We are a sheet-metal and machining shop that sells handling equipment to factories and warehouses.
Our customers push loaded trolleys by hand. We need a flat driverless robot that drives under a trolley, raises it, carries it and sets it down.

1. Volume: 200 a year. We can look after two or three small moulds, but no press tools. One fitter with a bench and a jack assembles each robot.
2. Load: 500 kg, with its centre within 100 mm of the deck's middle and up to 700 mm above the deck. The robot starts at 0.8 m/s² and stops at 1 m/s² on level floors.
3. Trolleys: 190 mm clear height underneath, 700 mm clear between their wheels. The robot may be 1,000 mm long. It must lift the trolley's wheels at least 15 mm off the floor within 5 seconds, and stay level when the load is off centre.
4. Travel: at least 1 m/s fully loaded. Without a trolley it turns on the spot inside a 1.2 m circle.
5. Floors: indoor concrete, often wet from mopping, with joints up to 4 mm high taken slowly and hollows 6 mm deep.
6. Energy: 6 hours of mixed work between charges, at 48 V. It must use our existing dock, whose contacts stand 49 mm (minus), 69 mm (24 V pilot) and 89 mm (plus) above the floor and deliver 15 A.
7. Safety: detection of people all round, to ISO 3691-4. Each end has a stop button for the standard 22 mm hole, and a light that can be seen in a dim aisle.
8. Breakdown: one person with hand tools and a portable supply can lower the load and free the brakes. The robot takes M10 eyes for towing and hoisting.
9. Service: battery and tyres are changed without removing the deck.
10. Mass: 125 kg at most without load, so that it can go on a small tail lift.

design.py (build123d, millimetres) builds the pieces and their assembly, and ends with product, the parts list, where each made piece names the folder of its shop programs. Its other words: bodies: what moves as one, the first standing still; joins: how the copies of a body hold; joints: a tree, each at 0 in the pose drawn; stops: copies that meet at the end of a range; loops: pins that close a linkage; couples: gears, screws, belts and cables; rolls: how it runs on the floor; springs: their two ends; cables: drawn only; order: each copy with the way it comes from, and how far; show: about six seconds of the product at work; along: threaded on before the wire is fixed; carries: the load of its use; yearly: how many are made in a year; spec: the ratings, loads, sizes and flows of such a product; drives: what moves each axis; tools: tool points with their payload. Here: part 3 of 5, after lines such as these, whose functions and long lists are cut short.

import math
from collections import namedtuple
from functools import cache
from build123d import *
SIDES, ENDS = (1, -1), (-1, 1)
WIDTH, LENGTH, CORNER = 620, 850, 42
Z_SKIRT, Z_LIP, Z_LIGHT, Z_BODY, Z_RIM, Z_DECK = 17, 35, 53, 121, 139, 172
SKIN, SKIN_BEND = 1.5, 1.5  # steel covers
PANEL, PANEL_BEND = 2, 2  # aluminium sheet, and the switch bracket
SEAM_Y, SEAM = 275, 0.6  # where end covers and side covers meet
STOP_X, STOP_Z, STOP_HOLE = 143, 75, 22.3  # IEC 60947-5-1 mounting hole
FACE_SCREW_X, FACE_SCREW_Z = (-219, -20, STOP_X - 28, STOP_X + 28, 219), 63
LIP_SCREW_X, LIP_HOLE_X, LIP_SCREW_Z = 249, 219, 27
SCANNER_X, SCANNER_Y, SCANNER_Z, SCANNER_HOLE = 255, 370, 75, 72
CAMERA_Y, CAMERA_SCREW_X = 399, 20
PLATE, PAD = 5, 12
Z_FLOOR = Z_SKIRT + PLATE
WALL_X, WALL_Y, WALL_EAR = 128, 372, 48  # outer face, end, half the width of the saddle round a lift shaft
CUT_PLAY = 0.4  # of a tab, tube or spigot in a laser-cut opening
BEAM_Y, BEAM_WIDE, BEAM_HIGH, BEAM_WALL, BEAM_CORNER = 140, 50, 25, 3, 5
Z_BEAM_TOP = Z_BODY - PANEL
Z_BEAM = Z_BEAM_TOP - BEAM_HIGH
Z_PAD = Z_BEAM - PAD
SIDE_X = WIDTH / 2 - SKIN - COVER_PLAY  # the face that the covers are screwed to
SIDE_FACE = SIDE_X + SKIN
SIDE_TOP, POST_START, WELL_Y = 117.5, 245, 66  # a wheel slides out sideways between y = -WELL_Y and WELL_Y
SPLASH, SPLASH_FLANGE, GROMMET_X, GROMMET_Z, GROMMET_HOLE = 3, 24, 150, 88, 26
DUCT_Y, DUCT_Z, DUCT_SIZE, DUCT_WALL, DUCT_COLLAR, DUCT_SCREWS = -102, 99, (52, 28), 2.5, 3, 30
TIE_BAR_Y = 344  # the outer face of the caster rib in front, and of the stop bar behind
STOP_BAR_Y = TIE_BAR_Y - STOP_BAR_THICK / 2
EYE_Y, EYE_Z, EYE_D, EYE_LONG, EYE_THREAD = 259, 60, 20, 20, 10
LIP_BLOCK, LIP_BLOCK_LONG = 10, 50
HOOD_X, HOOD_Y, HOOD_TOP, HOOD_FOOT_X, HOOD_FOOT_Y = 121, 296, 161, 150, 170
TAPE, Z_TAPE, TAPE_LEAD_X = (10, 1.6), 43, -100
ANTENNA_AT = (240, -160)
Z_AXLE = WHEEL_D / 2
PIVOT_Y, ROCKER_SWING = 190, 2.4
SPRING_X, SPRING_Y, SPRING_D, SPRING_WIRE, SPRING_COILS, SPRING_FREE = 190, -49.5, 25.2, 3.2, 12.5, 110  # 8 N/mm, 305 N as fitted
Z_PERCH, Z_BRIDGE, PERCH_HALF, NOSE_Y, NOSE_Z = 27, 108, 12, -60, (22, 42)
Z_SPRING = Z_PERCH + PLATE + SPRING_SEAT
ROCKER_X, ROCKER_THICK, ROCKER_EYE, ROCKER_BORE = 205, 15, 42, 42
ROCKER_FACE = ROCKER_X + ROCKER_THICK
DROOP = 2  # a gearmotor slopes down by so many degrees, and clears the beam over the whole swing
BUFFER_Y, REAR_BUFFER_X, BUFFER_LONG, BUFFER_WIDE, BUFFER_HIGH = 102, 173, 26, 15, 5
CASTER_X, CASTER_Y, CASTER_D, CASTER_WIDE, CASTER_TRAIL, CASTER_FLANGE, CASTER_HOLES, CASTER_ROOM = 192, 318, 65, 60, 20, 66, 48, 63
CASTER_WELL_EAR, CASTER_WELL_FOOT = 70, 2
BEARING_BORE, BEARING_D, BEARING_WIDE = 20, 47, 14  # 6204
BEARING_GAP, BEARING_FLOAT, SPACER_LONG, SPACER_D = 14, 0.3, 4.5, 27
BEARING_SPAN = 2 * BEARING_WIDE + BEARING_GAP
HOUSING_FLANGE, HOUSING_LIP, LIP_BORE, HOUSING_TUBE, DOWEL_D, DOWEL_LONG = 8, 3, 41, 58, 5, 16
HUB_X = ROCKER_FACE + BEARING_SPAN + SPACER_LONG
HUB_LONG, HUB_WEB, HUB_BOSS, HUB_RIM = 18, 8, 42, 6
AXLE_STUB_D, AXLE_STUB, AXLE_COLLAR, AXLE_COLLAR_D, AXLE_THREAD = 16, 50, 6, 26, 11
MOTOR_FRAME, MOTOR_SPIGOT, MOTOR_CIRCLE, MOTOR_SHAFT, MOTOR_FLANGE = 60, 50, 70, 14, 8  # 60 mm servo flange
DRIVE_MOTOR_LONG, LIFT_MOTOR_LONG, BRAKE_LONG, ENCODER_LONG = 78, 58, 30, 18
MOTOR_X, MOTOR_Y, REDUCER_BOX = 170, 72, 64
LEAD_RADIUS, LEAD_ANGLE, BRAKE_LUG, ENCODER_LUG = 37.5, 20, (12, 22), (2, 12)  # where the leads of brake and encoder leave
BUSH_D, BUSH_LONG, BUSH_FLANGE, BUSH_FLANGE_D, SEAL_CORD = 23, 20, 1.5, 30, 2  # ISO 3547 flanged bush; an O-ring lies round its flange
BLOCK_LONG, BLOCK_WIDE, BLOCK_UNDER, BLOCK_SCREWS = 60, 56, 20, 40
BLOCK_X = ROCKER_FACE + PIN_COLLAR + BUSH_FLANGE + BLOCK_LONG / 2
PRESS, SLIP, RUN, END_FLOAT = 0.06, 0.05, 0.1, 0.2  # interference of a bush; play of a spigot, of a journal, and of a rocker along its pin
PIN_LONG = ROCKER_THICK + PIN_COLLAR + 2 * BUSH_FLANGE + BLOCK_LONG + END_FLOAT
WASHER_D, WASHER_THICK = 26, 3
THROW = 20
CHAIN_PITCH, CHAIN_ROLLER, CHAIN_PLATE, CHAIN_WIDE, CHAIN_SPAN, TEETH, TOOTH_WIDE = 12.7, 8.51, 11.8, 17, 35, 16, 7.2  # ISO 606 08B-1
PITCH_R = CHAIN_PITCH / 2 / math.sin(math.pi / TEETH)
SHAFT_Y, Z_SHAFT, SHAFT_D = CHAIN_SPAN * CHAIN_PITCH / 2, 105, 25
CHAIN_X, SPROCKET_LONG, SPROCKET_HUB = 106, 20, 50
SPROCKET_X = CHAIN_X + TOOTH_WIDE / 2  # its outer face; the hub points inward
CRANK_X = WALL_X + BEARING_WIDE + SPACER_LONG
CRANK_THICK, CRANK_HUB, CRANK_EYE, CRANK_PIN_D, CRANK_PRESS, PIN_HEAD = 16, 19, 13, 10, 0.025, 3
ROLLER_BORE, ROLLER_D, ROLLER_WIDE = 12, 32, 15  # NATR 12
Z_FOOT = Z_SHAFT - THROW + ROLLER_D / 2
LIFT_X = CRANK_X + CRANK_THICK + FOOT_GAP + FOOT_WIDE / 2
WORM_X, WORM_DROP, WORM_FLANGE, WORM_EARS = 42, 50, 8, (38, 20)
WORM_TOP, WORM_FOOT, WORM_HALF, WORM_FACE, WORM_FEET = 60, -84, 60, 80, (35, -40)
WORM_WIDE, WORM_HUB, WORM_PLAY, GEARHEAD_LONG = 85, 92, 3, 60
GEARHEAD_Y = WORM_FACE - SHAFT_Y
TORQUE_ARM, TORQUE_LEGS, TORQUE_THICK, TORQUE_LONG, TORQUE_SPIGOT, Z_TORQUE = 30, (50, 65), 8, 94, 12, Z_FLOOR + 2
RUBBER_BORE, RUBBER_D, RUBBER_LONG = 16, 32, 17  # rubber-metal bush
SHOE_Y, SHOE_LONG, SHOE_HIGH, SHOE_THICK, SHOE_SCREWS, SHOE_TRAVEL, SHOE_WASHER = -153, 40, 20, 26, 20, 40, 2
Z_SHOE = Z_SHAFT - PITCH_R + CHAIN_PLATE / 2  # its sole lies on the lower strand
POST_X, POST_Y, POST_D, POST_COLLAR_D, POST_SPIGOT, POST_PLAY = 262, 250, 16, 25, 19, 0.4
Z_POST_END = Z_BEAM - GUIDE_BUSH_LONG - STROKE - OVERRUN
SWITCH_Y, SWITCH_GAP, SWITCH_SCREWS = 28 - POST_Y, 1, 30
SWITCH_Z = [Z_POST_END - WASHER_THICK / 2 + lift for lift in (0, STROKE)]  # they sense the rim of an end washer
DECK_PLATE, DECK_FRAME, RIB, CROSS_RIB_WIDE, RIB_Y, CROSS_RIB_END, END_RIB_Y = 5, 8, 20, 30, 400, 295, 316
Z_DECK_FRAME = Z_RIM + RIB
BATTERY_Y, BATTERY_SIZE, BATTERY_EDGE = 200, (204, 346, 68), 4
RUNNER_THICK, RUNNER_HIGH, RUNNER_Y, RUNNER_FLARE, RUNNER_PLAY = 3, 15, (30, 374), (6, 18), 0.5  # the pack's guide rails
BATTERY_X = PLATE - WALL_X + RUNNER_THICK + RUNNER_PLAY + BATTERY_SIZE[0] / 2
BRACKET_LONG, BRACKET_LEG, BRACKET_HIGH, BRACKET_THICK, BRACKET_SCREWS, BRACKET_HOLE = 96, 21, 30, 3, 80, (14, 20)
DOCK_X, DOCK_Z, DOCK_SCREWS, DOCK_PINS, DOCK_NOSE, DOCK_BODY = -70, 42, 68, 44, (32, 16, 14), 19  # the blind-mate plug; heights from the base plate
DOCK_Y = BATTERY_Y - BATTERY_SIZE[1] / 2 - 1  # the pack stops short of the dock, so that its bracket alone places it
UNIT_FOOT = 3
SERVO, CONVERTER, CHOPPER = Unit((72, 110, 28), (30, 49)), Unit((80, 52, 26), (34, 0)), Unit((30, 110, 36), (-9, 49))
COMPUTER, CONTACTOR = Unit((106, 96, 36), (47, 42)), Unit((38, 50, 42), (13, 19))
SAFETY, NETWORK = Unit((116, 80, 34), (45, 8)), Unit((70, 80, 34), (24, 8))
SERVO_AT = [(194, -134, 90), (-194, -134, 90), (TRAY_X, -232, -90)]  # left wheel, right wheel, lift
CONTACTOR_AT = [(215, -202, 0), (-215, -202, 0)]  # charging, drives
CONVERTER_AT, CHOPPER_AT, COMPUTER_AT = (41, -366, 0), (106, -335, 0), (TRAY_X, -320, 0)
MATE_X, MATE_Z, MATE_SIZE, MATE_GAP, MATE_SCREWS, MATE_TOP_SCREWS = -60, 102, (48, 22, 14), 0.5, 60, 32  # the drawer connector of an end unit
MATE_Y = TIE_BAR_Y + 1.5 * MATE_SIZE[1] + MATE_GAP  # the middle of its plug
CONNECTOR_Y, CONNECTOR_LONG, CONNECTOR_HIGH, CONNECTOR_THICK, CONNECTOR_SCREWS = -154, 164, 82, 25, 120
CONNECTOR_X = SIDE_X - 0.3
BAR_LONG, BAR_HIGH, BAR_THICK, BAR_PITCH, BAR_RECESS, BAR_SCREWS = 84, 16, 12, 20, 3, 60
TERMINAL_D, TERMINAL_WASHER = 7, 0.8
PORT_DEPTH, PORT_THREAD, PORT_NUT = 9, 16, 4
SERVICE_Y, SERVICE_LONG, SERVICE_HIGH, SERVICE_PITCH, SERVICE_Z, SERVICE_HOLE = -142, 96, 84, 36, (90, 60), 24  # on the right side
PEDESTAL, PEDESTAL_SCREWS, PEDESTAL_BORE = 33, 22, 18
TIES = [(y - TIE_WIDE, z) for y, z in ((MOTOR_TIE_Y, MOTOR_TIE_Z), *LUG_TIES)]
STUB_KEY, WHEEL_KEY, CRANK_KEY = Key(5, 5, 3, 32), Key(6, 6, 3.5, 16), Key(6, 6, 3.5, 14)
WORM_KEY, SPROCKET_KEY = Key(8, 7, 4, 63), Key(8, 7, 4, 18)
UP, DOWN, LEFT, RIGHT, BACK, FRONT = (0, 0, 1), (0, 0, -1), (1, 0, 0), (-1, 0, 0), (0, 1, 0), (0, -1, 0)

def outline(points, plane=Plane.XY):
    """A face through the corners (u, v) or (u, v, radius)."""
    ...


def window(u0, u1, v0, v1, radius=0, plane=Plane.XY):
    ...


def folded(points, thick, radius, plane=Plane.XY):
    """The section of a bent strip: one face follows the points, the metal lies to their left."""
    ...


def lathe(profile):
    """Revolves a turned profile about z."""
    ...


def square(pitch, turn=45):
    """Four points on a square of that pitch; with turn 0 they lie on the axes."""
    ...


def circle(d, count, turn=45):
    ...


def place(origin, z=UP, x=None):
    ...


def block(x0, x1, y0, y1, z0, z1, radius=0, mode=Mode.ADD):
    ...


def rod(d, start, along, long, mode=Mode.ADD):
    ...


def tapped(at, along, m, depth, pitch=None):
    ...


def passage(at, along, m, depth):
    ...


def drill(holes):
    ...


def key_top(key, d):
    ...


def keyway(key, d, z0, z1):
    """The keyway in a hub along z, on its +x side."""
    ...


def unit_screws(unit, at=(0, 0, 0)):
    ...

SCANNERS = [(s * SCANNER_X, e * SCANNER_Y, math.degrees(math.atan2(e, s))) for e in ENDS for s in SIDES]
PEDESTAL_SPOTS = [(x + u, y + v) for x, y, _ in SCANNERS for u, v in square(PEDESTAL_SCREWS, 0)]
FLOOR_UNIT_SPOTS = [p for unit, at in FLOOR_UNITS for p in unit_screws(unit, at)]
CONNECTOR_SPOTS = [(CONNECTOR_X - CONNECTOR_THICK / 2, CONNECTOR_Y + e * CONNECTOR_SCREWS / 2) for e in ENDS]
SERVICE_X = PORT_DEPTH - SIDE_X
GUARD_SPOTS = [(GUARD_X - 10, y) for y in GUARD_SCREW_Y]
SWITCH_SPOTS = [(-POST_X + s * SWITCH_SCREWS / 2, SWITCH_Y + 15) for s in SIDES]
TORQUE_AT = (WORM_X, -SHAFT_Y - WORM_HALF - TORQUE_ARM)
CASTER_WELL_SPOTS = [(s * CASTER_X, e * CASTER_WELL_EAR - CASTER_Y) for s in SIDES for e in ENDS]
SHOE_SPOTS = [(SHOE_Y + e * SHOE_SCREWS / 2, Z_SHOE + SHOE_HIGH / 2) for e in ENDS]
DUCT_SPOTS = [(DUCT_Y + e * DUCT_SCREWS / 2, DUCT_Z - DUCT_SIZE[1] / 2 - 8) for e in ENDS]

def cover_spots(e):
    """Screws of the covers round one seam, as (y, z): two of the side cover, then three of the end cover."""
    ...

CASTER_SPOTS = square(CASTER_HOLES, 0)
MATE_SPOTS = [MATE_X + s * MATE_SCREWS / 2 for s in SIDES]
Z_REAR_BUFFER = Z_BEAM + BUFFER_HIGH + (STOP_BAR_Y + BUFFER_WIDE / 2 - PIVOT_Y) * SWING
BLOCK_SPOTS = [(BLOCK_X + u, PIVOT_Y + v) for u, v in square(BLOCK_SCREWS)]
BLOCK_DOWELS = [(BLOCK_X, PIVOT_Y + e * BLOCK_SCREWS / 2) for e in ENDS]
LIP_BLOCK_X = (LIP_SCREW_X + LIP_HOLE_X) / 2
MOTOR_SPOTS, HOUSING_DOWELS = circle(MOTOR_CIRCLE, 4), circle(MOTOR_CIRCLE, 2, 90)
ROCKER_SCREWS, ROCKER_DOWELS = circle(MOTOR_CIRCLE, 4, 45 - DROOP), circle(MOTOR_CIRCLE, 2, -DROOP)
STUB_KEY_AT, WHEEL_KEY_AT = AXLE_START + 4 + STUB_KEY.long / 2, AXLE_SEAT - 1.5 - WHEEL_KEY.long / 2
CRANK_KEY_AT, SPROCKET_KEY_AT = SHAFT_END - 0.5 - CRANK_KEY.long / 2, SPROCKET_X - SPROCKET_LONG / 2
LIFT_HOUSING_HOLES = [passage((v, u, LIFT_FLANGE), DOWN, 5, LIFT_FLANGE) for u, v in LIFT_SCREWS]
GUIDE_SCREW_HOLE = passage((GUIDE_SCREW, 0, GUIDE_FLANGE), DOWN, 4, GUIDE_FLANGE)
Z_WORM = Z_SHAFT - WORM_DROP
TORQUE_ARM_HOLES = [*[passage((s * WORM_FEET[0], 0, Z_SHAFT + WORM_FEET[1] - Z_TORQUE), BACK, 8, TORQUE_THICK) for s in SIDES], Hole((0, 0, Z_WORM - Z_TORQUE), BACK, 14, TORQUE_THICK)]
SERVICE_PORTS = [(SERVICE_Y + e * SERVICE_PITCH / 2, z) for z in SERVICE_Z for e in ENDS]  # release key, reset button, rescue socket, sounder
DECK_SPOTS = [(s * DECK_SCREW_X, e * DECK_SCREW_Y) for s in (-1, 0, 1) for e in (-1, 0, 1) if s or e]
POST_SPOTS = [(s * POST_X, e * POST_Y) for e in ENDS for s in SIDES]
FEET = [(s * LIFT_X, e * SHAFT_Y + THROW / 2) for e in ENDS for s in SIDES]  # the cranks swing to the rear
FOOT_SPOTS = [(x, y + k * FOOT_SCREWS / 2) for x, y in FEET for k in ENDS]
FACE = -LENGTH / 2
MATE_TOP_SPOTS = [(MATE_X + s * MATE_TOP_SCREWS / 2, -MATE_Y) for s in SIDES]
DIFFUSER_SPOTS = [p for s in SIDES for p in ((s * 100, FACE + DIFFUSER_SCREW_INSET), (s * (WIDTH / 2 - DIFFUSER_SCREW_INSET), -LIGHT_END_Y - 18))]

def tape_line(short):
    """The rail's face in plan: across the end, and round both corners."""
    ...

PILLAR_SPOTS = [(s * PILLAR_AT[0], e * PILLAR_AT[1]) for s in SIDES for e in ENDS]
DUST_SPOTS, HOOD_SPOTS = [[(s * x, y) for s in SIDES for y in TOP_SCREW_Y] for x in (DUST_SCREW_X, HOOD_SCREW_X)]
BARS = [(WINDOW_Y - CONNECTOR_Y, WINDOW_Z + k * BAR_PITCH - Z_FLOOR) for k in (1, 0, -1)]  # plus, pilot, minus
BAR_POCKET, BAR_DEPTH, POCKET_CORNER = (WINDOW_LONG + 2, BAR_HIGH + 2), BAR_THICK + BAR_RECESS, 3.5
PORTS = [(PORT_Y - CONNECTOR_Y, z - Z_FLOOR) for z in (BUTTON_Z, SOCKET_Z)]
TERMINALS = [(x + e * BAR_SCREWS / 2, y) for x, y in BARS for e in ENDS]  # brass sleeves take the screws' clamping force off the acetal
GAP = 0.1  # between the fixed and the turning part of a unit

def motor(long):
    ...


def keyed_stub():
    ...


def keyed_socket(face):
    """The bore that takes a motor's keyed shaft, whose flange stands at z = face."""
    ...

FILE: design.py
def rotor(long):
    with BuildPart() as shaft:
        keyed_stub()
        rod(MOTOR_SHAFT, (0, 0, 0), UP, long + BRAKE_LONG - 2)
        rod(32, (0, 0, 11 + GAP), UP, long - 22 - 2 * GAP)
        rod(44, (0, 0, long + 5), UP, 4)  # brake disc
        rod(8, (0, 0, long), UP, BRAKE_LONG + ENCODER_LONG - 6)
    return shaft.part


@cache
def make_drive_motor():
    return motor(DRIVE_MOTOR_LONG)


@cache
def make_drive_rotor():
    return rotor(DRIVE_MOTOR_LONG)


@cache
def make_lift_motor():
    return motor(LIFT_MOTOR_LONG)


@cache
def make_lift_rotor():
    return rotor(LIFT_MOTOR_LONG)


@cache
def make_brake():
    with BuildPart() as brake:
        lathe([(23, 0), (29, 0), (29, BRAKE_LONG, 2), (4.5, BRAKE_LONG), (4.5, BRAKE_LONG - 1), (8, BRAKE_LONG - 1), (8, 9.3), (23, 9.3)])
        block(27, LEAD_RADIUS + 3, -3.5, 3.5, *BRAKE_LUG)
    return brake.part


@cache
def make_encoder():
    with BuildPart() as encoder:
        lathe([(4.2, 0), (23, 0), (23, ENCODER_LONG, 2), (0, ENCODER_LONG), (0, ENCODER_LONG - 5), (4.2, ENCODER_LONG - 5)])
        block(21, LEAD_RADIUS + 3, -3.5, 3.5, *ENCODER_LUG)
    return encoder.part


# The right-angle reducer stands on the rocker at x = 0, with the axle along x and the motor toward +y.
REDUCER_AXIS = MOTOR_X - ROCKER_X
REDUCER_DEEP = REDUCER_BOX / 2 - REDUCER_AXIS
REDUCER_HOLES = [*[tapped((0, y, z), RIGHT, 6, 15) for y, z in MOTOR_SPOTS], *[tapped((REDUCER_AXIS + x, MOTOR_Y, z), FRONT, 5, 10) for x, z in MOTOR_SPOTS]]


@cache
def make_drive_reducer():
    half, frame = REDUCER_BOX / 2, MOTOR_FRAME / 2
    with BuildPart() as case:
        extrude(window(-half, half, -half, half, 4, Plane.YZ), -REDUCER_DEEP)
        rod(ROCKER_BORE - 0.02, (0, 0, 0), LEFT, 3)
        rod(MOTOR_FRAME - 2, (REDUCER_AXIS, 0, 0), BACK, MOTOR_Y)
        extrude(window(REDUCER_AXIS - frame, REDUCER_AXIS + frame, -frame, frame, 4, Plane.XZ.offset(-MOTOR_Y)), 10)
        for d, start, long in ((26 + GAP, 3, REDUCER_DEEP + 3), (50, -5, 8)):
            rod(d, (start, 0, 0), RIGHT, long, Mode.SUBTRACT)
        for d, start, long in ((MOTOR_SPIGOT + 0.02, MOTOR_Y, 3.5), (28 + GAP, MOTOR_Y, 32), (12 + GAP, MOTOR_Y, MOTOR_Y), (44, MOTOR_Y - 28, 6)):
            rod(d, (REDUCER_AXIS, start, 0), FRONT, long, Mode.SUBTRACT)
        drill(REDUCER_HOLES)
    return case.part


@cache
def make_reducer_output():
    with BuildPart() as sleeve:
        lathe([(AXLE_STUB_D / 2, -REDUCER_DEEP), (13, -REDUCER_DEEP), (13, GAP - 13), (20, GAP - 13), (24, -5 - GAP), (13, -5 - GAP), (13, 3), (AXLE_STUB_D / 2, 3, 0.5)])
        keyway(STUB_KEY, AXLE_STUB_D, -REDUCER_DEEP, 3)
    return sleeve.part


@cache
def make_reducer_input():
    with BuildPart() as pinion:
        lathe([(0, 14 - MOTOR_Y), (6, 14 - MOTOR_Y, 1), (6, GAP - 34), (21, GAP - 34), (21, -28 - GAP), (14, -28 - GAP), (14, -4), (0, -4)])
        keyed_socket(0)
    return pinion.part


WORM_HOLES = [*[tapped((s * WORM_FEET[0], -WORM_HALF, WORM_FEET[1]), BACK, 8, 16) for s in SIDES],
              *[tapped((s * WORM_EARS[0], WORM_FACE, e * WORM_EARS[1] - WORM_DROP), FRONT, 5, WORM_FLANGE) for s in SIDES for e in ENDS]]


@cache
def make_worm_box():
    side = WORM_WIDE / 2
    with BuildPart() as case:
        block(-side, side, -WORM_HALF, WORM_HALF, WORM_FOOT, WORM_TOP, WORM_PLAY)
        for s in SIDES:
            extrude(window(20 - WORM_HALF, WORM_HALF - 7, WORM_FOOT + 7, WORM_TOP - 9, 6, Plane.YZ.offset(s * side)), 8, dir=(-s, 0, 0), mode=Mode.SUBTRACT)
        for d, half in ((96, side - 2), (70, side + 1)):
            rod(d, (-half, 0, 0), LEFT, 2 * half)
        rod(56, (0, 0, -WORM_DROP), BACK, WORM_FACE)
        extrude(window(-45, 45, -WORM_DROP - 30, -WORM_DROP + 30, 5, Plane.XZ.offset(-WORM_FACE)), WORM_FLANGE)
        for d, half in ((36 + GAP, WORM_HUB / 2), (82, 11)):
            rod(d, (-half, 0, 0), LEFT, 2 * half, Mode.SUBTRACT)
        for d, start, long in ((MOTOR_SPIGOT + 0.02, WORM_FACE, 3.5), (22 + GAP, WORM_FACE, WORM_FACE + WORM_HALF), (30, WORM_FACE - 32, 6)):
            rod(d, (0, start, -WORM_DROP), FRONT, long, Mode.SUBTRACT)
        drill(WORM_HOLES)
    return case.part


@cache
def make_worm_wheel():
    half = WORM_HUB / 2
    with BuildPart() as wheel:
        lathe([(SHAFT_D / 2, -half, 0.5), (18, -half), (18, GAP - 11), (38, GAP - 11), (38, 11 - GAP), (18, 11 - GAP), (18, half), (SHAFT_D / 2, half, 0.5)])
        keyway(WORM_KEY, SHAFT_D, -half, half)
    return wheel.part


@cache
def make_worm():
    """Its free end takes an 8 mm hexagon key: with the front end off and the lift's brake released, 15 turns lower the deck."""
    end = 2 - WORM_FACE - WORM_HALF
    with BuildPart() as worm:
        lathe([(0, end), (11, end), (11, GAP - 38), (14, GAP - 38), (14, -32 - GAP), (11, -32 - GAP), (11, -4), (0, -4)])
        keyed_socket(0)
        with BuildSketch(Plane.XY.offset(end)):
            RegularPolygon(4, 6, major_radius=False)
        extrude(amount=10, mode=Mode.SUBTRACT)
    return worm.part


GEARHEAD_HOLES = [tapped((x, y, GEARHEAD_LONG), DOWN, 5, 10) for x, y in MOTOR_SPOTS]


@cache
def make_gearhead():
    half = MOTOR_FRAME / 2
    with BuildPart() as case:
        block(-half, half, -45, 45, 0, WORM_FLANGE, 5)
        rod(MOTOR_SPIGOT, (0, 0, 0), DOWN, 3)
        rod(MOTOR_FRAME - 2, (0, 0, 0), UP, GEARHEAD_LONG)
        block(-half, half, -half, half, GEARHEAD_LONG - 10, GEARHEAD_LONG, 4)
        for d, start, long in ((MOTOR_SHAFT + GAP, -3, 20), (42, 6, 10), (28 + GAP, 16, GEARHEAD_LONG - 16), (36, 20, 4), (MOTOR_SPIGOT + 0.02, GEARHEAD_LONG - 3.5, 3.5)):
            rod(d, (0, 0, start), UP, long, Mode.SUBTRACT)
        drill(GEARHEAD_HOLES + [passage((e * WORM_EARS[1], s * WORM_EARS[0], 0), UP, 5, WORM_FLANGE) for s in SIDES for e in ENDS])
    return case.part


@cache
def make_gearhead_output():
    with BuildPart() as carrier:
        keyed_stub()
        rod(MOTOR_SHAFT, (0, 0, 0), UP, 10)
        rod(40, (0, 0, 6 + GAP), UP, 10 - 2 * GAP)
        rod(11, (0, 0, 10), UP, 10, Mode.SUBTRACT)
    return carrier.part


@cache
def make_gearhead_input():
    with BuildPart() as sun:
        lathe([(0, 11), (5, 11), (5, 16 + GAP), (14, 16 + GAP), (14, 20 + GAP), (17, 20 + GAP), (17, 24 - GAP), (14, 24 - GAP), (14, GEARHEAD_LONG - 4), (0, GEARHEAD_LONG - 4)])
        keyed_socket(GEARHEAD_LONG)
    return sun.part


SPROCKET_SET_HOLE = tapped((SPROCKET_HUB / 2, 0, (TOOTH_WIDE + SPROCKET_LONG) / 2), RIGHT, 6, (SPROCKET_HUB - SHAFT_D) / 2)

@cache
def make_sprocket():
    seat, flank = CHAIN_ROLLER / 2 + 0.07, math.radians(28)
    reach = PITCH_R + 5
    gap = [(PITCH_R - seat / math.sin(flank), 0, seat), *[(reach, s * (5 + seat / math.sin(flank)) * math.tan(flank)) for s in SIDES]]
    with BuildPart() as sprocket:
        with BuildSketch():
            Circle(PITCH_R + 2.2)
            with PolarLocations(0, TEETH):
                add(outline(gap), mode=Mode.SUBTRACT)
        extrude(amount=TOOTH_WIDE)
        rod(SPROCKET_HUB, (0, 0, 0), UP, SPROCKET_LONG)
        rod(SHAFT_D, (0, 0, 0), UP, SPROCKET_LONG, Mode.SUBTRACT)
        keyway(SPROCKET_KEY, SHAFT_D, 0, SPROCKET_LONG)
        drill([SPROCKET_SET_HOLE])
    return sprocket.part


@cache
def make_chain():
    wrap = circle(2 * PITCH_R, TEETH, -90)[1:TEETH // 2]
    half = [(k * CHAIN_PITCH - SHAFT_Y, -PITCH_R) for k in range(CHAIN_SPAN + 1)] + [(SHAFT_Y + x, y) for x, y in wrap]
    with BuildPart() as chain:
        with BuildSketch():
            with Locations(*half, *[(-x, -y) for x, y in half]):
                Circle(CHAIN_ROLLER / 2)
        extrude(amount=5, both=True)
        with BuildSketch(Plane.XY.offset(3.9), Plane.XY.offset(-CHAIN_WIDE / 2)):
            SlotCenterToCenter(2 * SHAFT_Y, 2 * PITCH_R + CHAIN_PLATE)
            SlotCenterToCenter(2 * SHAFT_Y, 2 * PITCH_R - CHAIN_PLATE, mode=Mode.SUBTRACT)
        extrude(amount=CHAIN_WIDE / 2 - 3.9)
    return chain.part


@cache
def make_roller_inner():
    with BuildPart() as inner:
        lathe([(ROLLER_BORE / 2, 0), (11.5, 0), (11.5, 2), (9, 2), (9, ROLLER_WIDE - 2), (11.5, ROLLER_WIDE - 2), (11.5, ROLLER_WIDE), (ROLLER_BORE / 2, ROLLER_WIDE)])
    return inner.part


@cache
def make_roller():
    a, b = 2 + GAP / 2, ROLLER_WIDE - 2 - GAP / 2
    with BuildPart() as outer:
        lathe([(11.7, 0.5), (ROLLER_D / 2, 0.5, 0.5), (ROLLER_D / 2, ROLLER_WIDE - 0.5, 0.5), (11.7, ROLLER_WIDE - 0.5), (11.7, b), (9 + GAP / 2, b), (9 + GAP / 2, a), (11.7, a)])
    return outer.part


# A caster stands on the floor under its swivel, and trails toward +y.
CASTER_FLANGE_THICK = 8
Z_SWIVEL = Z_PAD - CASTER_FLANGE_THICK
CASTER_FLANGE_HOLES = [tapped((x, y, Z_PAD), DOWN, 8, CASTER_FLANGE_THICK) for x, y in CASTER_SPOTS]


@cache
def make_caster_flange():
    with BuildPart() as flange:
        with BuildSketch(Plane.XY.offset(Z_SWIVEL)):
            RectangleRounded(CASTER_FLANGE, CASTER_FLANGE, 8, rotation=45)
        extrude(amount=CASTER_FLANGE_THICK)
        lathe([(0, Z_SWIVEL - 6), (20, Z_SWIVEL - 6), (20, Z_SWIVEL - 3), (17, Z_SWIVEL - 3), (17, Z_SWIVEL), (0, Z_SWIVEL)])
        drill(CASTER_FLANGE_HOLES)
    return flange.part


@cache
def make_caster_fork():
    under, axle, g = CASTER_D + 1, CASTER_D / 2, GAP / 2
    with BuildPart() as fork:
        lathe([(0, under), (28, under, 1), (28, Z_SWIVEL - g, 1), (17 + g, Z_SWIVEL - g), (17 + g, Z_SWIVEL - 3 + g), (20 + g, Z_SWIVEL - 3 + g), (20 + g, Z_SWIVEL - 6 - g), (0, Z_SWIVEL - 6 - g)])
        extrude(outline([(-22, under), (CASTER_TRAIL - 10, axle - 14, 12), (CASTER_TRAIL + 16, axle - 14, 12), (24, under)], Plane.YZ), 6, both=True)
        rod(12 + GAP, (-6, CASTER_TRAIL, axle), LEFT, 12, Mode.SUBTRACT)
    return fork.part


@cache
def make_caster_wheels():
    side = CASTER_WIDE / 2
    half = [(6, 6 + GAP), (12, 6 + GAP), (12, 7), (CASTER_D / 2, 7, 1.5), (CASTER_D / 2, side, 1.5), (24, side), (22, side - 3), (8, side - 3), (8, side), (0, side)]
    with BuildPart() as wheels:
        lathe([(r, -z, *c) for r, z, *c in half[::-1]] + half)
    return wheels.part


# ================================================================ bought units: sensors, buttons and electrics
SCANNER_BODY, SCANNER_BASE, SCANNER_HIGH = 80, 40, 80
SCANNER_PLUG, SCANNER_SOCKETS = 54, {"safety": 14, "data": 30}  # how far the plugs reach, and their heights
SCANNER_HOLES = [tapped((x, y, 0), UP, 5, 14) for x, y in square(PEDESTAL_SCREWS)]


@cache
def make_scanner():
    """It looks toward +x. Either rear corner takes its two plugs: supply with the safety outputs, and Ethernet."""
    with BuildPart() as case:
        block(-SCANNER_BODY / 2, SCANNER_BODY / 2, -SCANNER_BODY / 2, SCANNER_BODY / 2, 0, SCANNER_BASE, 12)
        for s in SIDES:
            for z in SCANNER_SOCKETS.values():
                rod(12, (0, 0, z), (-1, s, 0), SCANNER_PLUG)
        drill(SCANNER_HOLES)
    return case.part


@cache
def make_scanner_head():
    with BuildPart() as head:
        lathe([(0, SCANNER_BASE), (34, SCANNER_BASE), (34, SCANNER_BASE + 5, 1), (27, SCANNER_BASE + 5), (32, SCANNER_HIGH - 7), (33, SCANNER_HIGH - 7), (33, SCANNER_HIGH, 2), (0, SCANNER_HIGH)])
    return head.part


CAMERA_HOLES = [tapped((s * CAMERA_SCREW_X, 0, 0), UP, 3, 7) for s in SIDES]


@cache
def make_camera():
    with BuildPart() as camera:
        extrude(window(-26, 26, 0, 20, 2, Plane.XZ), 11, both=True)
        rod(19, (0, 0, 10), FRONT, 18)
        rod(10, (0, 0, 0), DOWN, 5)
        rod(15, (0, -18, 10), BACK, 1, Mode.SUBTRACT)
        drill(CAMERA_HOLES)
    return camera.part


@cache
def make_camera_lens():
    with BuildPart() as lens:
        with BuildSketch(Plane.XZ):
            with BuildLine():
                Polyline((0, 4), (0, 0), (7.5, 0), (7.5, 1))
                RadiusArc((7.5, 1), (0, 4), -11)
            make_face()
        revolve(axis=Axis.Z)
    return lens.part


STOP_BODY = 38


@cache
def make_stop_button():
    with BuildPart() as button:
        lathe([(0, -STOP_BODY), (10, -STOP_BODY, 1), (10, -14), (11, -14), (11, 0), (17, 0), (17, 4), (15.5, 9), (0, 9)])
    return button.part


@cache
def make_stop_head():
    with BuildPart() as head:
        revolve(outline([(0, 9), (11, 9), (11, 12), (15, 12, 1), (15, 20, 2), (11, 21), (0, 21)], Plane.XZ), Axis.Z)
    return head.part


PORT_BODY = 26


def port(face):
    """A device for a 16 mm hole, with that profile in front of the panel."""
    lathe([(0, -PORT_BODY), (7, -PORT_BODY), (7, -16), (PORT_THREAD / 2, -16), (PORT_THREAD / 2, 0), *face])


@cache
def make_button():
    with BuildPart() as button:
        port([(9, 0), (9, 2, 0.5), (6.5, 2), (6.5, 4, 0.5), (0, 4)])
    return button.part


@cache
def make_socket():
    with BuildPart() as socket:
        port([(9.5, 0), (9.5, 2, 0.5), (7, 2), (7, 6), (5.5, 6), (5.5, -2), (0, -2)])
    return socket.part


@cache
def make_release_switch():
    with BuildPart() as switch:
        port([(9.5, 0), (9.5, 5, 1), (0, 5)])
        block(-1, 1, -4, 4, -8, 5, mode=Mode.SUBTRACT)
    return switch.part


@cache
def make_sounder():
    with BuildPart() as sounder:
        port([(9.5, 0), (9.5, 6, 1), (2, 6), (2, 2), (0, 2)])
    return sounder.part


@cache
def make_light_strip():
    """A flexible tape of LEDs. Its back is stuck to the light rail, and it shines outward into the diffuser."""
    with BuildPart() as tape:
        extrude(folded(tape_line(2)[::-1], TAPE[1], SKIN + SKIN_BEND), TAPE[0] / 2, both=True)
    return tape.part


SWITCH_LONG = 34


@cache
def make_lift_switch():
    with BuildPart() as switch:
        lathe([(0, -SWITCH_LONG), (4, -SWITCH_LONG), (4, 0, 0.4), (0, 0)])
    return switch.part


@cache
def make_antenna():
    with BuildPart() as puck:
        lathe([(0, -4), (4, -4), (4, 0), (19, 0), (19, 5, 2), (0, 5)])
    return puck.part


BATTERY_HOLES = [tapped((s * BRACKET_SCREWS / 4, BATTERY_SIZE[1] / 2, BRACKET_HOLE[1]), FRONT, 5, 11) for s in SIDES]
DOCK_PIN_D, DOCK_PIN_LONG = 6, 20


def dock_nose(x, y, play, mode):
    """The contacts' nose and the two guide pins, which reach toward +y."""
    w, h, long = [size + play for size in DOCK_NOSE]
    extrude(window(x - w / 2, x + w / 2, DOCK_Z - h / 2, DOCK_Z + h / 2, 3, Plane.XZ.offset(-y)), long, dir=BACK, mode=mode)
    for s in SIDES:
        rod(DOCK_PIN_D + play, (x + s * DOCK_PINS / 2, y, DOCK_Z), BACK, DOCK_PIN_LONG + play, mode)


@cache
def make_battery():
    """Its front end has the socket for the dock's plug; its rear end has a handle."""
    w, l, h = BATTERY_SIZE
    with BuildPart() as pack:
        block(-w / 2, w / 2, -l / 2, l / 2, 0, h, 6)
        extrude(outline([(-l / 2, h), (-l / 2, h - BATTERY_EDGE), (BATTERY_EDGE - l / 2, h)], Plane.YZ), w, both=True, mode=Mode.SUBTRACT)  # it leads the pack under the dock's lip
        for y in (-110, 0, 110):
            block(20 - w / 2, w / 2 - 20, y - 45, y + 45, h - 1, h, 8, Mode.SUBTRACT)
        block(-33, 33, l / 2 - 8, l / 2 + 21, h - 18, h - 8, 8)
        block(-27, 27, l / 2, l / 2 + 16, h - 18, h - 8, 3, Mode.SUBTRACT)
        dock_nose(DOCK_X - BATTERY_X, DOCK_Y - BRACKET_THICK - BATTERY_Y, 0.4, Mode.SUBTRACT)
        drill(BATTERY_HOLES)
    return pack.part


@cache
def make_battery_plug():
    with BuildPart() as plug:
        extrude(window(-DOCK_SCREWS / 2 - 6, DOCK_SCREWS / 2 + 6, DOCK_Z - 13, DOCK_Z + 13, 4, Plane.XZ), BRACKET_THICK)
        extrude(window(-18, 18, DOCK_Z - 9, DOCK_Z + 9, 3, Plane.XZ), DOCK_BODY)
        dock_nose(0, 0, 0, Mode.ADD)
        drill([passage((s * DOCK_SCREWS / 2, 0, DOCK_Z), FRONT, 4, BRACKET_THICK) for s in SIDES])
    return plug.part


# A drawer connector joins light, camera and stop button of an end unit to the harness as the unit slides home. Both halves are drawn where they stand at the front.
MATE_PLUG_HOLES = [tapped((x, y, Z_BODY - SKIN), DOWN, 3, 8) for x, y in MATE_TOP_SPOTS]


def mate_nose(play, mode):
    """The contacts' nose and two pointed guide pins, which reach toward +y. The socket floats by 1.5 mm in its flange."""
    face = MATE_SIZE[1] / 2 - MATE_Y
    block(MATE_X - 13 - play, MATE_X + 13 + play, face, face + 8 + play, MATE_Z - 4 - play, MATE_Z + 4 + play, mode=mode)
    for s in SIDES:
        pin = outline([(0, 0), (2.5 + play, 0), (2.5 + play, 10 + play), (0.5 + play, 14 + play), (0, 14 + play)], Plane.XZ)
        add(place((MATE_X + s * 19, face, MATE_Z), BACK) * Solid.revolve(pin, 360, Axis.Z), mode=mode)


@cache
def make_end_socket():
    w, l, h = MATE_SIZE
    with BuildPart() as socket:
        for half, long in ((w / 2, l), (MATE_SCREWS / 2 + 6, UNIT_FOOT)):
            extrude(window(MATE_X - half, MATE_X + half, MATE_Z - h / 2, MATE_Z + h / 2, 2, Plane.XZ.offset(TIE_BAR_Y)), long)
        mate_nose(0.2, Mode.SUBTRACT)
        drill([passage((x, -TIE_BAR_Y, MATE_Z), FRONT, 4, UNIT_FOOT) for x in MATE_SPOTS])
    return socket.part


@cache
def make_end_plug():
    w, l, h = MATE_SIZE
    with BuildPart() as plug:
        block(MATE_X - w / 2, MATE_X + w / 2, -MATE_Y - l / 2, l / 2 - MATE_Y, MATE_Z - h / 2, Z_BODY - SKIN, 2)
        mate_nose(0, Mode.ADD)
        drill(MATE_PLUG_HOLES)
    return plug.part


# Where the leads leave the sides of both halves: the side, how far from the mating face, and the height.
MATE_SOCKET_LEADS = {"light": (-1, 4, MATE_Z + 3), "camera": (-1, 4, MATE_Z - 3), "stop": (1, 4, MATE_Z)}
MATE_PLUG_LEADS = {"light": (-1, 16, MATE_Z), "camera": (1, 19, MATE_Z - 4), "stop": (1, 16, MATE_Z + 8)}


def socket_row(names, pitch, *rest):
    return {name: ((k - (len(names) - 1) / 2) * pitch, *rest) for k, name in enumerate(names)}


# Sockets on top of the cases that stand on the base plate: x, y, and the size of the keyed plug in each. No welded member lies above any of them.
PLUG_HIGH, PLUG_LONG = 12, 22
SERVO_SOCKETS = {name: (22, y, size) for name, y, size in (("supply", -47, 11), ("motor", -32, 11), ("brake", -18, 8), ("encoder", -5, 9), ("speed", 8, 9), ("safety", 21, 9), ("control", 34, 9))} | {"brake supply": (12, 47, 8)}
COMPUTER_SOCKETS = {name: (-44 + 15.5 * k, 38, 11) for k, name in enumerate(["right antenna", "front camera", "control", "rear camera", "network", "left antenna"])}
CONVERTER_SOCKETS, CHOPPER_SOCKETS = {"in": (-20, -8, 11), "out": (20, -8, 11)}, {"bus": (6, 42, 11)}
CONTACTOR_SOCKETS, STUD_HIGH = {"in": (-9, 6, 9), "out": (9, 6, 9), "coil": (0, -10, 8)}, 6  # the lugs wear insulating boots
# Sockets in the faces of the cases on the shelf: x, z, size, and the end that they face.
SAFETY_SOCKETS = {
    **socket_row(["release", "reset", "right speed", "right drive", "contactor", "control", "left speed", "left drive"], 14, 9, 9, -1),
    **socket_row(["low switch", "high switch", "front right scanner", "lift drive", "front stop", "front left scanner", "brakes", "network"], 14, 25, 9, -1),
    **socket_row(["rear stop", "rear right scanner", "rear left scanner"], 22, 9, 9, 1)}
NETWORK_SOCKETS = {
    **socket_row(["supply", "computer", "front left scanner", "service"], 17, 9, 12, -1),
    **socket_row(["front right scanner", "spare", "safety"], 17, 25, 12, -1),
    **socket_row(["rear right scanner", "rear left scanner"], 22, 9, 12, 1)}


def unit_holes(unit):
    return [tapped((x, y, 0), UP, 4, 8) for x, y in unit_screws(unit)]


def floor_case(unit, sockets, fins):
    """A bought case with its plugs on top, and two recesses for screws from above. fins: x0, x1, y0, y1 of the grooved part of its top."""
    (w, l, h), (x0, x1, y0, y1) = unit.size, fins
    with BuildPart() as box:
        block(-w / 2, w / 2, -l / 2, l / 2, 0, h, 3)
        with Locations(((x0 + x1) / 2, (y0 + y1) / 2, h)), GridLocations(8, 1, int((x1 - x0) / 8), 1):
            Box(4, y1 - y0, 10, mode=Mode.SUBTRACT)
        for x, y in unit_screws(unit):
            block(x - 6.5, x + 6.5, y - 6.5, y + 6.5, UNIT_FOOT, h, mode=Mode.SUBTRACT)
        for x, y, size in sockets.values():
            block(x - size / 2, x + size / 2, y - size / 2, y + size / 2, h, h + PLUG_HIGH)
        drill([passage((x, y, 0), UP, 4, UNIT_FOOT) for x, y in unit_screws(unit)])
    return box.part


def shelf_case(unit, sockets):
    """A bought case with its plugs in the front and rear faces."""
    w, l, h = unit.size
    with BuildPart() as box:
        block(-w / 2, w / 2, -l / 2, l / 2, 0, h, 2)
        for x, z, size, e in sockets.values():
            block(x - size / 2, x + size / 2, e * l / 2, e * (l / 2 + PLUG_LONG), z - size / 2, z + size / 2)
        drill(unit_holes(unit))
    return box.part


@cache
def make_servo_drive():
    return floor_case(SERVO, SERVO_SOCKETS, (-32, 6, -38, 48))


@cache
def make_converter():
    return floor_case(CONVERTER, CONVERTER_SOCKETS, (-24, 24, 2, 22))


@cache
def make_brake_chopper():
    return floor_case(CHOPPER, CHOPPER_SOCKETS, (-12, 12, -38, 30))


@cache
def make_computer():
    return floor_case(COMPUTER, COMPUTER_SOCKETS, (-48, 48, -32, 26))


@cache
def make_network_switch():
    return shelf_case(NETWORK, NETWORK_SOCKETS)


@cache
def make_safety_controller():
    return shelf_case(SAFETY, SAFETY_SOCKETS)


@cache
def make_contactor():
    w, l, h = CONTACTOR.size
    with BuildPart() as can:
        block(-w / 2, w / 2, -l / 2, l / 2, 0, UNIT_FOOT, 6)
        rod(w - 2, (0, 0, 0), UP, h)
        for x, y, d in CONTACTOR_SOCKETS.values():
            rod(d, (x, y, h), UP, STUD_HIGH)
        drill([passage((x, y, 0), UP, 4, UNIT_FOOT) for x, y in unit_screws(CONTACTOR)])
    return can.part


# ================================================================ where each copy stands
def across(s, x, y=0, z=Z_AXLE):
    """On an axis across the robot: z points outward on side s, x up."""
    return place((s * x, y, z), (s, 0, 0), UP)


def lying(s, x, y, z, thick):
    """A flat piece on the left side, or turned over on the right."""
    return Pos(x, y, z) if s > 0 else Pos(-x, y, z + thick) * Rot(0, 180, 0)


def standing(at, z):
    return Pos(at[0], at[1], z) * Rot(0, 0, at[2])


def screws(spots, z, head=UP):
    return [place((x, y, z), head) for x, y in spots]


def seated(axis, key, d, middle):
    return axis * Pos(d / 2 - key.deep, 0, middle)


def leaning(origin, degrees):
    """On a motor's axis, turned so far from upright toward +x."""
    return place(origin, BACK, (math.sin(math.radians(degrees)), 0, math.cos(math.radians(degrees))))


BOTH_ENDS = [Location(), Rot(0, 0, 180)]
CASTERS = [(s * CASTER_X, e * CASTER_Y) for e in ENDS for s in SIDES]
CRANKS = [(s, e * SHAFT_Y) for e in ENDS for s in SIDES]
AXLES = [across(s, ROCKER_FACE) for s in SIDES]
SHAFTS = [across(1, 0, e * SHAFT_Y, Z_SHAFT) for e in ENDS]
SLOPE = Pos(0, 0, Z_AXLE) * Rot(-DROOP, 0, 0) * Pos(0, 0, -Z_AXLE)
DRIVE_MOTORS = [SLOPE * place((s * MOTOR_X, MOTOR_Y, Z_AXLE), BACK, UP) for s in SIDES]
LIFT_MOTOR_Y = GEARHEAD_Y + GEARHEAD_LONG
GEARHEAD, LIFT_MOTOR = place((WORM_X, GEARHEAD_Y, Z_WORM), BACK, UP), place((WORM_X, LIFT_MOTOR_Y, Z_WORM), BACK, UP)
CONNECTOR = place((CONNECTOR_X, CONNECTOR_Y, Z_FLOOR), LEFT, BACK)
DOCK = Pos(DOCK_X, DOCK_Y, Z_FLOOR)
BRACKET = standing((BATTERY_X, BATTERY_Y + BATTERY_SIZE[1] / 2, 180), Z_FLOOR)
SERVICE = [across(-1, -SERVICE_X, y, z) for y, z in SERVICE_PORTS]
AXLE_BEARINGS = [axle * Pos(0, 0, k * (BEARING_WIDE + BEARING_GAP)) for axle in AXLES for k in (0, 1)]
LIFT_BEARINGS = [across(s, WALL_X, y, Z_SHAFT) for s, y in CRANKS]
ROLLERS = [across(s, CRANK_X + CRANK_THICK, y, Z_SHAFT - THROW) for s, y in CRANKS]
STOP_BUTTONS = [end * place((STOP_X, FACE, STOP_Z), FRONT) for end in BOTH_ENDS]
PIVOT_BUSHES = [place((s * (BLOCK_X + k * BLOCK_LONG / 2), PIVOT_Y, Z_AXLE), (s * k, 0, 0)) for s in SIDES for k in ENDS]
PIVOT_CAPS = [across(s, ROCKER_X + PIN_LONG, PIVOT_Y) for s in SIDES]
SPRING_SEATS = [place((s * SPRING_X, SPRING_Y, z), way) for s in SIDES for z, way in ((Z_PERCH + PLATE, UP), (Z_BRIDGE, DOWN))]
GUIDES = [standing((x, y, turn), Z_BEAM) for (x, y), turn in zip(POST_SPOTS, (-90, -90, 0, 180))]
TORQUE_ARM_AT = standing((WORM_X, -SHAFT_Y - WORM_HALF, 180), Z_TORQUE)
END_WASHERS = [place((s * ROCKER_X, PIVOT_Y, Z_AXLE), (-s, 0, 0)) for s in SIDES] + screws(POST_SPOTS, Z_POST_END, DOWN) + screws([TORQUE_AT], Z_FLOOR + RUBBER_LONG)
SWITCH_FACE = WASHER_D / 2 + SWITCH_GAP - POST_Y

PLACES = {
    "Base plate": [Pos(0, 0, Z_SKIRT)],
    "Wall": [Pos(s * (WALL_X - PLATE / 2), 0, 0) for s in SIDES],
    "Side frame": [Pos(s * (SIDE_X - PLATE / 2), 0, 0) for s in SIDES],
    "Front post": [Pos(s * (SIDE_X - PLATE / 2), 0, 0) for s in SIDES],
    "Left splash wall": [Location()],
    "Right splash wall": [Location()],
    "Sump plate": [Pos(WORM_X + CUT_PLAY / 2, -SHAFT_Y, Z_SKIRT)],
    "Battery rail": [Pos(BATTERY_X, 0, 0) * lying(s, BATTERY_SIZE[0] / 2 + RUNNER_PLAY, 0, Z_FLOOR, RUNNER_HIGH) for s in SIDES],
    "Spring bridge": [lying(s, 0, 0, Z_BRIDGE, PLATE) for s in SIDES],
    "Pivot beam": [Pos(0, BEAM_Y, Z_BEAM + BEAM_HIGH / 2)],
    "Pivot pad": [lying(s, 0, 0, Z_PAD, PAD) for s in SIDES],
    "Caster bar": [Pos(0, -CASTER_Y, Z_PAD)],
    "Caster rib": [place((0, PAD - TIE_BAR_Y, Z_BEAM), FRONT, LEFT)],
    "Stop bar": [place((0, TIE_BAR_Y, 0), FRONT, LEFT)],
    "Eye seat": [across(s, SIDE_X, e * EYE_Y, EYE_Z) for e in ENDS for s in SIDES],
    "Torque pin": [Pos(*TORQUE_AT, Z_FLOOR)],
    "Lip block": [Pos(s * LIP_BLOCK_X, e * (LENGTH / 2 - SKIN - LIP_BLOCK / 2), LIP_SCREW_Z) for e in ENDS for s in SIDES],
    "Grommet": [place((s * GROMMET_X, -WELL_Y - SPLASH / 2, GROMMET_Z), BACK) for s in SIDES],
    "Buffer": [at for s in SIDES for at in (place((s * (ROCKER_X + ROCKER_THICK / 2), BUFFER_Y, Z_PAD), DOWN, LEFT), place((s * REAR_BUFFER_X, STOP_BAR_Y, Z_REAR_BUFFER), DOWN, BACK))],
    "Left duct": [place((WALL_X, DUCT_Y, DUCT_Z), LEFT, BACK)],
    "Right duct": [place((-WALL_X, DUCT_Y, DUCT_Z), RIGHT, FRONT)],
    "Duct screw": [across(s, WALL_X + DUCT_COLLAR, y, z) for s in SIDES for y, z in DUCT_SPOTS],
    "Cable tie": [place((s * WALL_X, y, z), (0, -s, 0), (s, 0, 0)) for s in SIDES for y, z in TIES],

    "Rocker arm": [place((x, 0, Z_AXLE), LEFT, BACK) for x in (ROCKER_X, -ROCKER_FACE)],
    "Caster plate": [lying(s, CASTER_X, CASTER_Y, Z_PAD, PAD) for s in SIDES],
    "Spring perch": [lying(s, 0, 0, Z_PERCH, PLATE) for s in SIDES],
    "Spring seat": SPRING_SEATS,
    "Spring seat screw": [seat * place((0, 0, -PLATE), DOWN) for seat in SPRING_SEATS],
    "Rocker spring": [Pos(s * SPRING_X, SPRING_Y, Z_SPRING) for s in SIDES],
    "Axle housing": [SLOPE * axle for axle in AXLES],
    "Dowel": [across(s, ROCKER_FACE - DOWEL_LONG / 2, y, Z_AXLE + z) for s in SIDES for y, z in ROCKER_DOWELS],
    "Axle housing screw": [SLOPE * axle * Pos(x, y, HOUSING_FLANGE) for axle in AXLES for x, y in MOTOR_SPOTS],
    "Axle bearing outer": AXLE_BEARINGS,
    "Axle bearing inner": AXLE_BEARINGS,
    "Bearing sleeve": [axle * Pos(0, 0, BEARING_WIDE) for axle in AXLES],
    "Axle": AXLES,
    "Stub key": [seated(axle, STUB_KEY, AXLE_STUB_D, STUB_KEY_AT) for axle in AXLES],
    "Wheel key": [seated(axle, WHEEL_KEY, BEARING_BORE, WHEEL_KEY_AT) for axle in AXLES],
    "Spacer": [axle * Pos(0, 0, BEARING_SPAN) for axle in AXLES] + [seat * Pos(0, 0, BEARING_WIDE) for seat in LIFT_BEARINGS],
    "Wheel hub": [across(s, HUB_X) for s in SIDES],
    "Tyre": [across(s, HUB_X) for s in SIDES],
    "Wheel nut": [across(s, HUB_X + HUB_LONG) for s in SIDES],
    "Drive reducer": [SLOPE * lying(s, ROCKER_X, 0, Z_AXLE, 0) for s in SIDES],
    "Reducer output": [across(s, ROCKER_X) for s in SIDES],
    "Reducer input": DRIVE_MOTORS,
    "Drive motor": DRIVE_MOTORS,
    "Drive rotor": DRIVE_MOTORS,
    "Drive brake": [SLOPE * leaning((s * MOTOR_X, MOTOR_Y + DRIVE_MOTOR_LONG, Z_AXLE), s * (LEAD_ANGLE - 90)) for s in SIDES],
    "Drive encoder": [SLOPE * leaning((s * MOTOR_X, MOTOR_Y + DRIVE_MOTOR_LONG + BRAKE_LONG, Z_AXLE), s * (-LEAD_ANGLE - 90)) for s in SIDES],
    "Motor screw": [flange * Pos(x, y, MOTOR_FLANGE) for flange in (*DRIVE_MOTORS, LIFT_MOTOR) for x, y in MOTOR_SPOTS],
    "Pivot pin": [across(s, ROCKER_X, PIVOT_Y) for s in SIDES],
    "Pivot block": [Pos(s * BLOCK_X, PIVOT_Y, Z_AXLE) for s in SIDES],
    "Pivot bush": PIVOT_BUSHES,
    "Pivot seal": [bush * Pos(0, 0, (BUSH_FLANGE + END_FLOAT * (k % 2)) / 2) for k, bush in enumerate(PIVOT_BUSHES)],
    "Pivot cap": PIVOT_CAPS,
    "Pivot cap screw": [cap * Pos(0, 0, WASHER_THICK) for cap in PIVOT_CAPS],
    "Block dowel": screws([(s * x, y) for s in SIDES for x, y in BLOCK_DOWELS], Z_PAD - DOWEL_LONG / 2),
    "Pivot screw": screws([(s * x, y) for s in SIDES for x, y in BLOCK_SPOTS], Z_AXLE - BLOCK_UNDER, DOWN),
    "End washer": END_WASHERS,
    "End screw": [washer * Pos(0, 0, WASHER_THICK) for washer in END_WASHERS],
    "Caster flange": [Pos(x, y, 0) for x, y in CASTERS],
    "Caster fork": [Pos(x, y, 0) for x, y in CASTERS],
    "Caster wheels": [across(1, x, y + CASTER_TRAIL, CASTER_D / 2) for x, y in CASTERS],
    "Caster screw": screws([(x + u, y + v) for x, y in CASTERS for u, v in CASTER_SPOTS], Z_BEAM),
    "Caster well": [Pos(x, y, 0) for x, y in CASTERS[:2]],
    "Well screw": screws(CASTER_WELL_SPOTS, Z_FLOOR + CASTER_WELL_FOOT),
    "Floor plug": screws(POST_SPOTS[:2], Z_SKIRT),

    "Lift shaft": SHAFTS,
    "Worm key": [seated(SHAFTS[0], WORM_KEY, SHAFT_D, WORM_X)],
    "Sprocket key": [seated(shaft, SPROCKET_KEY, SHAFT_D, SPROCKET_KEY_AT) for shaft in SHAFTS],
    "Sprocket": [shaft * Pos(0, 0, SPROCKET_X) * Rot(180, 0, 0) for shaft in SHAFTS],
    "Sprocket screw": screws([(SPROCKET_X - SPROCKET_SET_HOLE.at[2], e * SHAFT_Y) for e in ENDS], Z_SHAFT + key_top(SPROCKET_KEY, SHAFT_D) + 8),
    "Chain": [place((CHAIN_X, 0, Z_SHAFT), LEFT, BACK)],
    "Chain shoe": [place((WALL_X - PLATE - SHOE_THICK, SHOE_Y, Z_SHOE), LEFT, BACK)],
    "Shoe washer": [across(1, WALL_X, y, z) for y, z in SHOE_SPOTS],
    "Shoe screw": [across(1, WALL_X + SHOE_WASHER, y, z) for y, z in SHOE_SPOTS],
    "Chain guard": [Location()],
    "Guard screw": screws(GUARD_SPOTS, Z_FLOOR + SKIN),
    "Lift housing": LIFT_BEARINGS,
    "Lift bearing outer": LIFT_BEARINGS,
    "Lift bearing inner": LIFT_BEARINGS,
    "Lift housing screw": [seat * Pos(*h.at) for seat in LIFT_BEARINGS for h in LIFT_HOUSING_HOLES],
    "Crank key": [seated(across(s, 0, y, Z_SHAFT), CRANK_KEY, BEARING_BORE, CRANK_KEY_AT) for s, y in CRANKS],
    "Crank": [across(s, CRANK_X, y, Z_SHAFT) for s, y in CRANKS],
    "Crank screw": screws([(s * (CRANK_X + CRANK_THICK / 2), y) for s, y in CRANKS], Z_SHAFT + key_top(CRANK_KEY, BEARING_BORE) + 6),
    "Crank pin": ROLLERS,
    "Roller inner": ROLLERS,
    "Roller": ROLLERS,
    "Torque arm": [TORQUE_ARM_AT],
    "Torque bush": [Pos(*TORQUE_AT, Z_FLOOR)],
    "Worm box": [Pos(WORM_X, -SHAFT_Y, Z_SHAFT)],
    "Worm wheel": [SHAFTS[0] * Pos(0, 0, WORM_X)],
    "Worm": [GEARHEAD],
    "Worm box screw": [TORQUE_ARM_AT * place((h.at[0], TORQUE_THICK, h.at[2]), BACK) for h in TORQUE_ARM_HOLES[:2]],
    "Gearhead": [GEARHEAD],
    "Gearhead output": [GEARHEAD],
    "Gearhead input": [GEARHEAD],
    "Gearhead screw": [GEARHEAD * Pos(e * WORM_EARS[1], s * WORM_EARS[0], WORM_FLANGE) for s in SIDES for e in ENDS],
    "Lift motor": [LIFT_MOTOR],
    "Lift rotor": [LIFT_MOTOR],
    "Lift brake": [leaning((WORM_X, LIFT_MOTOR_Y + LIFT_MOTOR_LONG, Z_WORM), LEAD_ANGLE)],
    "Lift encoder": [leaning((WORM_X, LIFT_MOTOR_Y + LIFT_MOTOR_LONG + BRAKE_LONG, Z_WORM), -LEAD_ANGLE)],
    "Guide bush": [GUIDES[1]],
    "Slotted bush": [GUIDES[0], GUIDES[3]],
    "Wide bush": [GUIDES[2]],

    "Guide screw": [at * Pos(*GUIDE_SCREW_HOLE.at) for at in GUIDES],
    "Switch bracket": [standing((-POST_X, SWITCH_Y, 180), Z_FLOOR)],
    "Lift switch": [place((-POST_X, SWITCH_FACE, z), FRONT) for z in SWITCH_Z],
    "Switch nut": [place((-POST_X, y, z), way, LEFT) for y, way in ((SWITCH_Y, FRONT), (SWITCH_Y + PANEL, BACK)) for z in SWITCH_Z],
    "Switch bracket screw": screws(SWITCH_SPOTS, Z_FLOOR + PANEL),

    "Deck frame": [Pos(0, 0, Z_DECK_FRAME)],
    "Long rib": [Pos(s * LIFT_X, 0, Z_RIM + RIB / 2) for s in SIDES],
    "End rib": [Pos(0, e * END_RIB_Y, Z_RIM + RIB / 2) for e in ENDS],
    "Cross rib": [standing((x, y, 180 * (x < 0)), Z_RIM + RIB / 2) for x, y in POST_SPOTS],
    "End rim": [end * Pos(0, 0, Z_RIM) for end in BOTH_ENDS],
    "Side rim": [Pos(s * (WIDTH - PANEL) / 2, 0, Z_RIM) for s in SIDES],
    "Lift foot": [Pos(x, y, Z_FOOT) for x, y in FEET],
    "Foot screw": screws(FOOT_SPOTS, Z_DECK - DECK_PLATE),
    "Guide post": [Pos(x, y, Z_RIM) for x, y in POST_SPOTS],
    "Post screw": screws(POST_SPOTS, Z_DECK - DECK_PLATE),
    "Deck plate": [Pos(0, 0, Z_DECK - DECK_PLATE)],
    "Deck screw": screws(DECK_SPOTS, Z_DECK),

    "Light rail": BOTH_ENDS,
    "Rail nut": [end * place((x, FACE + 2 * SKIN, FACE_SCREW_Z), BACK) for end in BOTH_ENDS for x in FACE_SCREW_X],
    "Lip": BOTH_ENDS,
    "Lip shelf": [end * Pos(0, 0, Z_LIP - SKIN) for end in BOTH_ENDS],
    "Diffuser": [end * Pos(0, 0, Z_LIP) for end in BOTH_ENDS],
    "Diffuser screw": [end * screw for end in BOTH_ENDS for screw in screws(DIFFUSER_SPOTS, Z_LIP - SKIN, DOWN)],
    "Light strip": [end * Pos(0, 0, Z_TAPE) for end in BOTH_ENDS],
    "Lip screw": [end * place((s * LIP_SCREW_X, FACE, LIP_SCREW_Z), FRONT) for end in BOTH_ENDS for s in SIDES],
    "End cover": BOTH_ENDS,
    "End lid": [end * Pos(0, 0, Z_BODY - SKIN) for end in BOTH_ENDS],
    "Face screw": [end * place((x, FACE, FACE_SCREW_Z), FRONT) for end in BOTH_ENDS for x in FACE_SCREW_X],
    "Left cover": [Pos(SIDE_FACE, 0, 0)],
    "Right cover": [Rot(0, 0, 180) * Pos(SIDE_FACE, 0, 0)],
    "Side screw": [across(s, SIDE_FACE if abs(y) < SEAM_Y else WIDTH / 2, y, z) for s in SIDES for e in ENDS for y, z in cover_spots(e)],
    "Dust cover": [lying(s, 0, 0, Z_BEAM_TOP, PANEL) for s in SIDES],
    "Hood": [Location()],
    "Hood seal": [Pos(WORM_X, -SHAFT_Y, HOOD_TOP)],
    "End socket": BOTH_ENDS,
    "End socket screw": [end * place((x, -TIE_BAR_Y - UNIT_FOOT, MATE_Z), FRONT) for end in BOTH_ENDS for x in MATE_SPOTS],
    "End plug": BOTH_ENDS,
    "End plug screw": [end * screw for end in BOTH_ENDS for screw in screws(MATE_TOP_SPOTS, Z_BODY)],
    "Pillar": screws(PILLAR_SPOTS, Z_BEAM),
    "Top screw": screws(DUST_SPOTS + PILLAR_SPOTS, Z_BODY) + screws(HOOD_SPOTS, Z_BODY + PANEL),

    "Scanner pedestal": [standing(at, Z_FLOOR) for at in SCANNERS],
    "Scanner": [standing(at, SCANNER_Z) for at in SCANNERS],
    "Scanner head": [standing(at, SCANNER_Z) for at in SCANNERS],
    "Scanner screw": screws(PEDESTAL_SPOTS, Z_SKIRT, DOWN),
    "Camera": [end * Pos(0, -CAMERA_Y, Z_BODY) for end in BOTH_ENDS],
    "Camera lens": [end * place((0, -CAMERA_Y - 17, Z_BODY + 10), FRONT) for end in BOTH_ENDS],
    "Camera screw": [end * place((s * CAMERA_SCREW_X, -CAMERA_Y, Z_BODY - SKIN), DOWN) for end in BOTH_ENDS for s in SIDES],
    "Stop button": STOP_BUTTONS,
    "Stop head": STOP_BUTTONS,
    "Stop nut": [end * place((STOP_X, FACE + SKIN, STOP_Z), BACK) for end in BOTH_ENDS],
    "Antenna": [Pos(s * ANTENNA_AT[0], ANTENNA_AT[1], Z_BODY) for s in SIDES],
    "Connector panel": [CONNECTOR],
    "Contact bar": [CONNECTOR * Pos(x, y, BAR_THICK / 2 - BAR_DEPTH) for x, y in BARS],
    "Terminal sleeve": [CONNECTOR * spot for spot in screws(TERMINALS, -BAR_DEPTH, DOWN)],
    "Terminal washer": [CONNECTOR * spot for spot in screws(TERMINALS, -CONNECTOR_THICK, DOWN)],
    "Terminal screw": [CONNECTOR * spot for spot in screws(TERMINALS, -CONNECTOR_THICK - TERMINAL_WASHER, DOWN)],
    "Power button": [CONNECTOR * Pos(*PORTS[0], -PORT_DEPTH)],
    "Service socket": [CONNECTOR * Pos(*PORTS[1], -PORT_DEPTH)],
    "Panel screw": screws(CONNECTOR_SPOTS, Z_SKIRT, DOWN),
    "Service bracket": [standing((SERVICE_X, SERVICE_Y, 90), Z_FLOOR)],
    "Release switch": [SERVICE[0]],
    "Reset button": [SERVICE[1]],
    "Rescue socket": [SERVICE[2]],
    "Sounder": [SERVICE[3]],
    "Port nut": [at * place((0, 0, -BRACKET_THICK), DOWN) for at in SERVICE],
    "Servo drive": [standing(at, Z_FLOOR) for at in SERVO_AT],
    "Contactor": [standing(at, Z_FLOOR) for at in CONTACTOR_AT],
    "Converter": [standing(CONVERTER_AT, Z_FLOOR)],
    "Brake chopper": [standing(CHOPPER_AT, Z_FLOOR)],
    "Computer": [standing(COMPUTER_AT, Z_FLOOR)],
    "Floor screw": screws(FLOOR_UNIT_SPOTS, Z_FLOOR + UNIT_FOOT),
